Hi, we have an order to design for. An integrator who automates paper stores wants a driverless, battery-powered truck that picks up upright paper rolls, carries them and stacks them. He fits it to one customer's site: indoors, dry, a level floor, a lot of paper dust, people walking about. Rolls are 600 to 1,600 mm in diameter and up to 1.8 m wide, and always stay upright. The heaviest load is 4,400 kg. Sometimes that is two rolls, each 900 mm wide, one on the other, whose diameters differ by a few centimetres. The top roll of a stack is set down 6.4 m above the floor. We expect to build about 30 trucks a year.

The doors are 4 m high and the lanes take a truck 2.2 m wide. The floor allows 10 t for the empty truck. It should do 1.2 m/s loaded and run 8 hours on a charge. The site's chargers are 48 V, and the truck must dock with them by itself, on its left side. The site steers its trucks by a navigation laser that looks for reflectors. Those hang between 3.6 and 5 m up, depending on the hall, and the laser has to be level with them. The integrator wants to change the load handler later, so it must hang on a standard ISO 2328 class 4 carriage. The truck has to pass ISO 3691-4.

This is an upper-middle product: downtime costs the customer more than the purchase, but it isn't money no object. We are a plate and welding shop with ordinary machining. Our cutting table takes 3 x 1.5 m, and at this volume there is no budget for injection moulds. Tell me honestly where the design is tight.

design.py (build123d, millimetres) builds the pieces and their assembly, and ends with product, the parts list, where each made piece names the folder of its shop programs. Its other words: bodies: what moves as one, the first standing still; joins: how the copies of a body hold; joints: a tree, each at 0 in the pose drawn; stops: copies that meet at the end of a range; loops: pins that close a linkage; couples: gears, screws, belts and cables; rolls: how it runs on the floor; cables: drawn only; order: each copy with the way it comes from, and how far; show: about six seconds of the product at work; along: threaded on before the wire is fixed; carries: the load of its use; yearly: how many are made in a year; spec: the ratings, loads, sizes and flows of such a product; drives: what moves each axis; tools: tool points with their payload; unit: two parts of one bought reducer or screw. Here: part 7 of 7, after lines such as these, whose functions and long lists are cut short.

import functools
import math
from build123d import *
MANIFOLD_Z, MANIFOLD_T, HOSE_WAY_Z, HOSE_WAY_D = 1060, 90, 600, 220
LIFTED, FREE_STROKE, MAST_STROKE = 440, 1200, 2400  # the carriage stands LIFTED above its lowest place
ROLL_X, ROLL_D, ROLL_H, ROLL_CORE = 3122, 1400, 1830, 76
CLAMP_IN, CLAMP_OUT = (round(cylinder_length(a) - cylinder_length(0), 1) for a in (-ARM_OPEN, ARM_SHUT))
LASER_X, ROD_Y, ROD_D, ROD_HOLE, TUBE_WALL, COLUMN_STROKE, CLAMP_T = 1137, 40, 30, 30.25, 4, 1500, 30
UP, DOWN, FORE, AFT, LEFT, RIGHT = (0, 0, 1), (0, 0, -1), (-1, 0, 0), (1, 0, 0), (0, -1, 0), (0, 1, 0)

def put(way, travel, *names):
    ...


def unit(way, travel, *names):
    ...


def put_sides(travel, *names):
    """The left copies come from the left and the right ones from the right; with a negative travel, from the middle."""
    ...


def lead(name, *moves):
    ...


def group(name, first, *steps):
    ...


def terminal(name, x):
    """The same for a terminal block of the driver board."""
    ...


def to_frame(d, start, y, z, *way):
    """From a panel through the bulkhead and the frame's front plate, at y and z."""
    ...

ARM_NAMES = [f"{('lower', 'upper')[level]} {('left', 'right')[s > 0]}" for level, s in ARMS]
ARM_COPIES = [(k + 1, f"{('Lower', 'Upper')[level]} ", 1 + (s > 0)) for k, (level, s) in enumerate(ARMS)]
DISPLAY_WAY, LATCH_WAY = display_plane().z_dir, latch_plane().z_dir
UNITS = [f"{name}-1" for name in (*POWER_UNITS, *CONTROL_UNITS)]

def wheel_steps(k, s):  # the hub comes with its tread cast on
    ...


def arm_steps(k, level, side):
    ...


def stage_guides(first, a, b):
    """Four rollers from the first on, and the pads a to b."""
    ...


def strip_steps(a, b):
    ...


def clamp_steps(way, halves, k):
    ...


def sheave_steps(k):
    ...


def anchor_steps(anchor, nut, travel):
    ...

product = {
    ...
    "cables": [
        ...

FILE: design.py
        to_frame(5, terminal("pressure", 375), -120, 1225, (940, -215, 1225), (1640, -215, 1225), (1640, -215, MANIFOLD_Z + 30), (1640, -140, MANIFOLD_Z + 30)),
        to_frame(12, terminal("valves", 385), -100, 1200, (940, -225, 1200), (1670, -225, 1240), (1670, -115, 1240), (1670, -115, MANIFOLD_Z + 125)),
    ],
    "order": [
        {"put": ["Floor plate-1"]},
        *put_sides(60, "Sole-1..2"),
        *put(UP, 60, "Leg girder-1..2", "Front plate-1", "Leg end-1..2", "Rear plate-1", "Leg top-1..2", "Post-1..2", "Post cap-1..2"),
        *put_sides(60, "Side wall-1..2", "Portal cheek-1..2"),

        *put(UP, 160, "Portal beam-1", "Portal pad-1..4", "Pod bar-1..2", "Dowel-1..2"),
        *put(AFT, 60, "Bracket gusset-1..2"), *put(UP, 160, "Column bracket-1", "Bearer post-1..2", "Deck ledge-1..2"),
        *wheel_steps(1, -1), *wheel_steps(2, 1), *put(UP, 30, "Axle keeper-1..2"), *put_sides(-30, "Keeper screw-1..4"),

        *group("drive plate", "Drive plate-1", unit(DOWN, 20, "Slewing outer ring-1", "Slewing inner ring-1"), put(DOWN, 60, "Slewing screw-1..16"), put(UP, 10, "Drive shim-1..4")),
        *group("tractor", "Bulkhead-1",
               put(AFT, 40, "Battery floor-1", "Battery roof-1", "Back plate-1"), put(FORE, 40, "Drive shelf-1"), put(DOWN, 40, "Shelf rib-1..2"), put(UP, 40, "Hood bearer-1..2"),
               put_sides(40, "Tractor side-1..2"), put(FORE, 100, "Bumper-1", "Hinge lug-1..2", "Door check-1..2", "Latch keeper-1", "Door stop-1..2"), put(DOWN, 40, "Guard post-1..3", "Guard rail-1"),
               put_sides(40, "Scanner roof-1..2"), put_sides(120, "Scanner skirt-1..2"),
               put(DOWN, 560, "@drive plate"), put(UP, 70, "Plate bolt-1..4"), put(DOWN, 480, "Pilot ring-1", "Steering gear-1"), put(DOWN, 50, "Gear screw-1..16"),
               unit(DOWN, 560, "Gearbox housing-1", "Gearbox input-1", "Gearbox layshaft-1", "Gearbox output-1"), lead("Gearbox bolt-1..7", (0, 0, -50), (0, -130, 0), (0, 0, -400)), lead("Drive wheel-1", (0, -40, 0), (0, 0, -420)), lead("Wheel bolt-1..6", (0, -180, 0), (0, 0, -300)),
               put(FORE, 500, "Power panel-1", "Control panel-1"), put(FORE, 25, "Panel screw-1..8", *UNITS, "Unit screw-1..32", "Board spacer-1..6", "Driver board-1", "Board screw-1..6"),
               unit(UP, 200, "Steering motor-1", "Steering output-1"), put(UP, 850, "Steering screw-1..4"), put(DOWN, 40, "Steering pinion-1", "End washer-1", "End screw-1"),
               put(UP, 40, "Motor adapter-1", "Adapter screw-1..4"), unit(UP, 100, "Traction stator-1", "Traction rotor-1"), put(UP, 40, "Motor bolt-1..4"),
               unit(UP, 130, "Brake body-1", "Brake disc-1"), put(UP, 100, "Brake screw-1..3", "Motor encoder-1", "Encoder screw-1..2"),
               put(UP, 60, "Roller track-1..2"), lead("Track screw-1..4", (0, 0, 60), (0, -1500, 0)), lead("Battery plug-1", (0, 0, -60), (0, -400, 0)), lead("Plug screw-1..2", (0, 0, -100), (0, -400, 0)),
               unit(UP, 60, "Fan frame-1", "Fan rotor-1"), unit(UP, 60, "Fan frame-2", "Fan rotor-2"), put(UP, 60, "Fan guard-1..2", "Fan screw-1..8", "Door switch-1", "Switch screw-1..2"),
               put(DOWN, 30, "Roof grommet-1"), put(FORE, 30, "Port grommet-1..2")),
        *put(FORE, 100, "@tractor"), *put(AFT, 50, "Tractor bolt-1..6"),
        *lead("Ballast slab-1", (540, 0, 0), (0, 0, 1300)), *lead("Ballast slab-2", (390, 0, 0), (0, 0, 1300)), *put(AFT, 350, "Ballast stud-1..2"), *put(AFT, 40, "Ballast nut-1..2"),
        *group("pump", "Pump motor-1", put(RIGHT, 20, "Gear pump-1"), put(RIGHT, 40, "Pump screw-9..10")),
        *put(UP, 1300, "@pump"), *lead("Oil tank-1", (-60, 0, 0), (0, 0, 1300)), *put(UP, 1300, "Pump screw-1..8"), *lead("Valve manifold-1", (-100, 0, 0), (0, 0, 700)), *put(FORE, 110, "Manifold screw-1..2"),
        *clamp_steps(AFT, ("Wide hose clamp-1", "Wide hose clamp-2"), 1), *put(AFT, 20, "Sounder-1", "Warning lamp-1..2", "Warning screw-1..6"),
        *group("left side cover", "Left side cover-1", put(RIGHT, 30, "Cover boss-1..4", "Cover sleeve-1..3")),
        *group("right side cover", "Right side cover-1", put(LEFT, 30, "Cover boss-5..8")),
        *put(FORE, 100, "Cable bar-1"), *put(DOWN, 30, "Cable bar screw-1..2"),

        *sheave_steps(1), *sheave_steps(2), *sheave_steps(3), *sheave_steps(4),
        *group("carriage", "Carriage yoke-1",
               put_sides(40, "Carriage plate-1..2"), put(AFT, 40, "Carriage bar-1..2"), put(UP, 20, "Hose lug-1"), stage_guides(9, 5, 8), put(UP, 90, "Short anchor-1..2"), put(DOWN, 40, "Anchor nut-1..2", "Anchor lock nut-1..2"),
               clamp_steps(FORE, ("Narrow hose clamp-3", "Narrow hose clamp-4"), 4)),
        *group("crosshead", "Free barrel-1",  # the rod comes in its barrel
               put(UP, 1300, "Free rod-1"), put(UP, 160, "@sheave 3", "@sheave 4", "Hose pulley-2"), put(LEFT, 310, "Crosshead pin-1"), put(UP, 40, "Crosshead screw-1"), put(RIGHT, 12, "Circlip-2"),
               put(UP, 90, "Pulley keeper-1", "Pulley keeper screw-1..2")),
        *group("inner stage", "Inner foot-1",
               put(UP, 40, "Inner rail-1..2"), put(FORE, 120, "Ram saddle-1", "Cross tie-1", "Beam seat-1", "Hose bracket-1"), stage_guides(5, 3, 4), put(UP, 40, "Ram collar-1", "Collar bolt-1..2"),
               clamp_steps(AFT, ("Narrow hose clamp-1", "Narrow hose clamp-2"), 3), anchor_steps("Long anchor-3", 11, 130), anchor_steps("Long anchor-4", 12, 130), put(DOWN, 50, "Anchor nut-5..6", "Anchor lock nut-5..6"),
               put(UP, 2900, "@carriage"), put(UP, 3400, "@crosshead"), put(DOWN, 90, "Free ram screw-1"), put(UP, 50, "Crown plate-1", "Crown screw-1..4")),
        *group("stages", "Middle foot-1",
               put(UP, 40, "Middle rail-1..2", "Middle head-1"), put(DOWN, 40, "Sheave cheek-1..4", "Lifting eye-1..2", "Hose guard-1"), stage_guides(1, 1, 2), strip_steps(5, 8), put(UP, 3400, "@inner stage"),
               clamp_steps(FORE, ("Wide hose clamp-3", "Wide hose clamp-4"), 2),
               put(FORE, 200, "@sheave 1", "@sheave 2", "Hose pulley-1"), put(LEFT, 100, "Sheave pin-1"), put(RIGHT, 180, "Pulley pin-1"), put_sides(25, "Pin screw-1..2"), put(LEFT, 12, "Circlip-1"),
               put(FORE, 150, "Anchor beam-1"), put(UP, 120, "Beam bolt-1..4"), anchor_steps("Long anchor-1", 9, 130), anchor_steps("Long anchor-2", 10, 130), put(DOWN, 80, "Anchor nut-3..4", "Anchor lock nut-3..4")),
        *group("mast", "Mast foot-1",
               put(UP, 40, "Outer rail-1..2"), put(FORE, 220, "Outer tie-1..2"), put(UP, 40, "Anchor gusset-1..2", "Hoop post-1..3", "Top hoop-1"), put_sides(20, "Rail doubler-1..2"), strip_steps(1, 4), put(UP, 30, "Mast switch-1", "Mast switch screw-1..2"),
               unit(UP, 3400, "Lift barrel-1", "Lift rod-1"), unit(UP, 3400, "Lift barrel-2", "Lift rod-2"), put(DOWN, 70, "Ram screw-1..2"),
               anchor_steps("Fixed anchor-1", 7, 40), anchor_steps("Fixed anchor-2", 8, 40), put(UP, 3400, "@stages"), put(UP, 70, "Rod screw-1..4")),
        *lead("@mast", (0, 0, 20), (1100, 0, 0)), *lead("Foot bolt-1..4", (0, 0, 1400), (-200, 0, 0)), *put(FORE, 70, "Portal shim-1..4"), *put(UP, 70, "Foot bolt-5..6", "Portal washer-1..4", "Portal bolt-1..4"),
        *put(UP, 20, "Safety scanner-3", "Height encoder-1", "Height encoder screw-1..2"), *put(DOWN, 40, "Rear scanner screw-1..2"),

        *group("clamp", "Clamp frame-1",
               put(AFT, 160, "Clamp rib-1..4"), put(FORE, 40, "Upper hook-1..2", "Centre peg-1"), put(AFT, 100, "Clamp valve-1", "Valve screw-1..2", "Roll sensor-1", "Sensor screw-1..2"),
               *(arm_steps(*arm) for arm in ARM_COPIES)),
        *lead("@clamp", (0, 0, 30), (700, 0, 0)), *put(DOWN, 40, "Lower hook-1..2"), *put(AFT, 70, "Hook bolt-1..4"),

        *group("laser head", "Laser seat-1",
               unit(UP, 20, "Laser base-1", "Laser body-1", "Laser window-1"), put(DOWN, 40, "Laser screw-1..2", "Level spacer-1..3", "Head disc-1"), put(DOWN, 60, "Level screw-1..3")),
        *group("rods", "Rod clamp-1", put(UP, 40, "Round rack-1", "Cable tube-1"), put(LEFT, 25, "Rod set screw-1"), put(RIGHT, 25, "Rod set screw-3"), put(DOWN, 20, "Drag chain end-2", "Drag chain screw-3..4"), put(UP, 720, "Guide block-1")),
        *group("upper guide", "Guide block-2", unit(FORE, 80, "Plunger body-1", "Plunger pin-1"), unit(FORE, 80, "Plunger body-2", "Plunger pin-2")),
        *group("cable anchor", "Cable anchor-1", put(DOWN, 20, "Drag chain end-1", "Drag chain screw-1..2")),
        *group("worm drive", "Worm gearmotor-1", put(AFT, 270, "Worm output-1"), put(AFT, 30, "Rack pinion-1", "Pinion washer-1", "Pinion screw-1")),  # the shaft comes fitted
        *group("column", "Column foot-1",
               put(UP, 20, "Buffer-1"), put(LEFT, 120, "Left column shell-1"), put(RIGHT, 120, "Right column shell-1"), put(FORE, 20, "Worm plate-1", "Switch rail-1", "Front band-1..2", "Grommet-1"), put(UP, 2200, "@rods"),
               put(UP, 700, "Guide shim-1..2"), put_sides(30, "Guide band-1..2", "Band screw-1..16"), put(UP, 480, "@cable anchor"), put(LEFT, 20, "Anchor screw-1..8"), put(UP, 160, "@upper guide", "Guide shim-3..4"), put_sides(30, "Guide band-3..4", "Band screw-17..32"),
               put(UP, 80, "Column cap-1", "Cap screw-1..2", "@laser head"), put(LEFT, 30, "Rod set screw-2"), put(RIGHT, 30, "Rod set screw-4"), put(FORE, 100, "Limit switch-1..2"),
               put(FORE, 160, "@worm drive", "Worm screw-1..4"), put(RIGHT, 20, "Column cover-1", "Column cover screw-1..4")),
        *lead("@column", (-20, 0, 0), (0, 0, 250)), *put(UP, 40, "Column bolt-1..4"), *put(UP, 100, "Long bearer-1..3", "Short bearer-1..4", "Bearer screw-1..14"),
        *lead("Front deck-1", (0, 0, 110), (-400, 0, 0), (0, 0, 300)), *lead("Rear deck-1", (0, 0, 90), (0, -1600, 0)),
        *put(UP, 20, "Left deck corner-1", "Right deck corner-1", "Cover washer-5..16", "Deck screw-1..12"),

        *put(LEFT, 1500, "Battery-1"), *put_sides(45, "Battery lock-1..2", "Lock screw-1..4"),
        *put(DOWN, 170, "Safety scanner-1..2"), *put(UP, 20, "Scanner screw-1..4"),
        *put(LEFT, 40, "@left side cover"), *put(RIGHT, 40, "@right side cover"), *put_sides(-35, "Cover screw-1..8"),
        *group("contacts", "Contact box-1",
               put(FORE, 10, "Contact end-1"), put(AFT, 10, "Contact end-2"), put(LEFT, 40, "Contact insulator-1", "Cover washer-25..26", "Insulator screw-1..2", "Contact bar-1..2"), put(RIGHT, 130, "Insulator nut-1..2", "Contact post-1..2"),
               put(LEFT, 25, "Bar screw-1..6"), put(RIGHT, 130, "Cable lug-1..2", "Lug washer-1..2", "Lug screw-1..2")),
        *put(LEFT, 50, "@contacts", "Contact box screw-1..3"),
        *group("door", "Door-1", put(AFT, 130, "Door rib-1..2"), put(DOWN, 10, "Hinge leaf-1..2"), put(UP, 30, "Cover washer-21..24", "Leaf screw-1..4", "Door magnet-1", "Switch screw-3..4"),
               [{"put": ["Latch pocket-1", "Latch bolt-1"], "path": [list(LATCH_WAY * 30.5), [0, 0, 42], list(LATCH_WAY * 60)]}]),
        *lead("@door", (0, 0, 17), (-200, 0, 0)), *lead("Door pivot-1", (0, 0, 400), (30, -150, 0), (0, 0, 700)), *put(UP, 450, "Door pivot-2"),
        *group("hood", "Hood-1",
               put(DOWN, 30, "Cover boss-9..12"), put(UP, 80, "Left tail tape-1", "Right tail tape-1", "Left signal tape-1", "Right signal tape-1"),
               put(UP, 80, "Left tail strip-1", "Right tail strip-1", "Left signal strip-1", "Right signal strip-1", "Button pod-1..2", "Aerial-1..2", "Hatch-1", "Hatch screw-1..4"),
               unit(UP, 60, "Stop button-1..2", "Stop head-1..2"), put(UP, 60, "Selector-1..2"), put(DOWN, 50, "Button nut-1..2", "Button nut-5..6", "Aerial nut-1..2"),
               put(DISPLAY_WAY, 40, "Display bezel-1"), put(-DISPLAY_WAY, 30, "Display-1", "Display screw-1..4")),
        *put(UP, 420, "@hood"), *put(UP, 20, "Cover washer-1..4", "Hood screw-1..4"),
        *(step for k in (1, 2) for step in group(f"stop pod {k}", f"Stop pod-{k}", unit(UP, 60, f"Stop button-{k + 2}", f"Stop head-{k + 2}"), put(DOWN, 80, f"Button nut-{k + 2}")) + put(UP, 40, f"@stop pod {k}")),
        *put_sides(35, "Cover washer-17..20", "Pod screw-1..4", "Edge rail-1..2", "Edge screw-1..12", "Safety edge-1..2"),
        *put(UP, ROLL_H, "Paper roll-1"),
    ],
    "show": [
        {"move": {"steering": 35}, "seconds": 0.6},
        {"move": {"steering": 0}, "seconds": 0.5},
        {"move": {"traction": 200, "laser mast": COLUMN_STROKE, "free lift": FREE_STROKE - LIFTED / 2}, "seconds": 1.5},
        {"move": {"mast lift": MAST_STROKE / 2}, "seconds": 1},
        {"move": {"mast lift": 0, "laser mast": 0}, "seconds": 0.9},
        {"move": {"free lift": -LIFTED / 2}, "seconds": 1.1},
        {"move": {f"{name} clamp": CLAMP_IN for name in ARM_NAMES}, "seconds": 0.8},
    ],
    "spec": {"grams": 9000000, "volts": 48, "run_hours": 8},
}
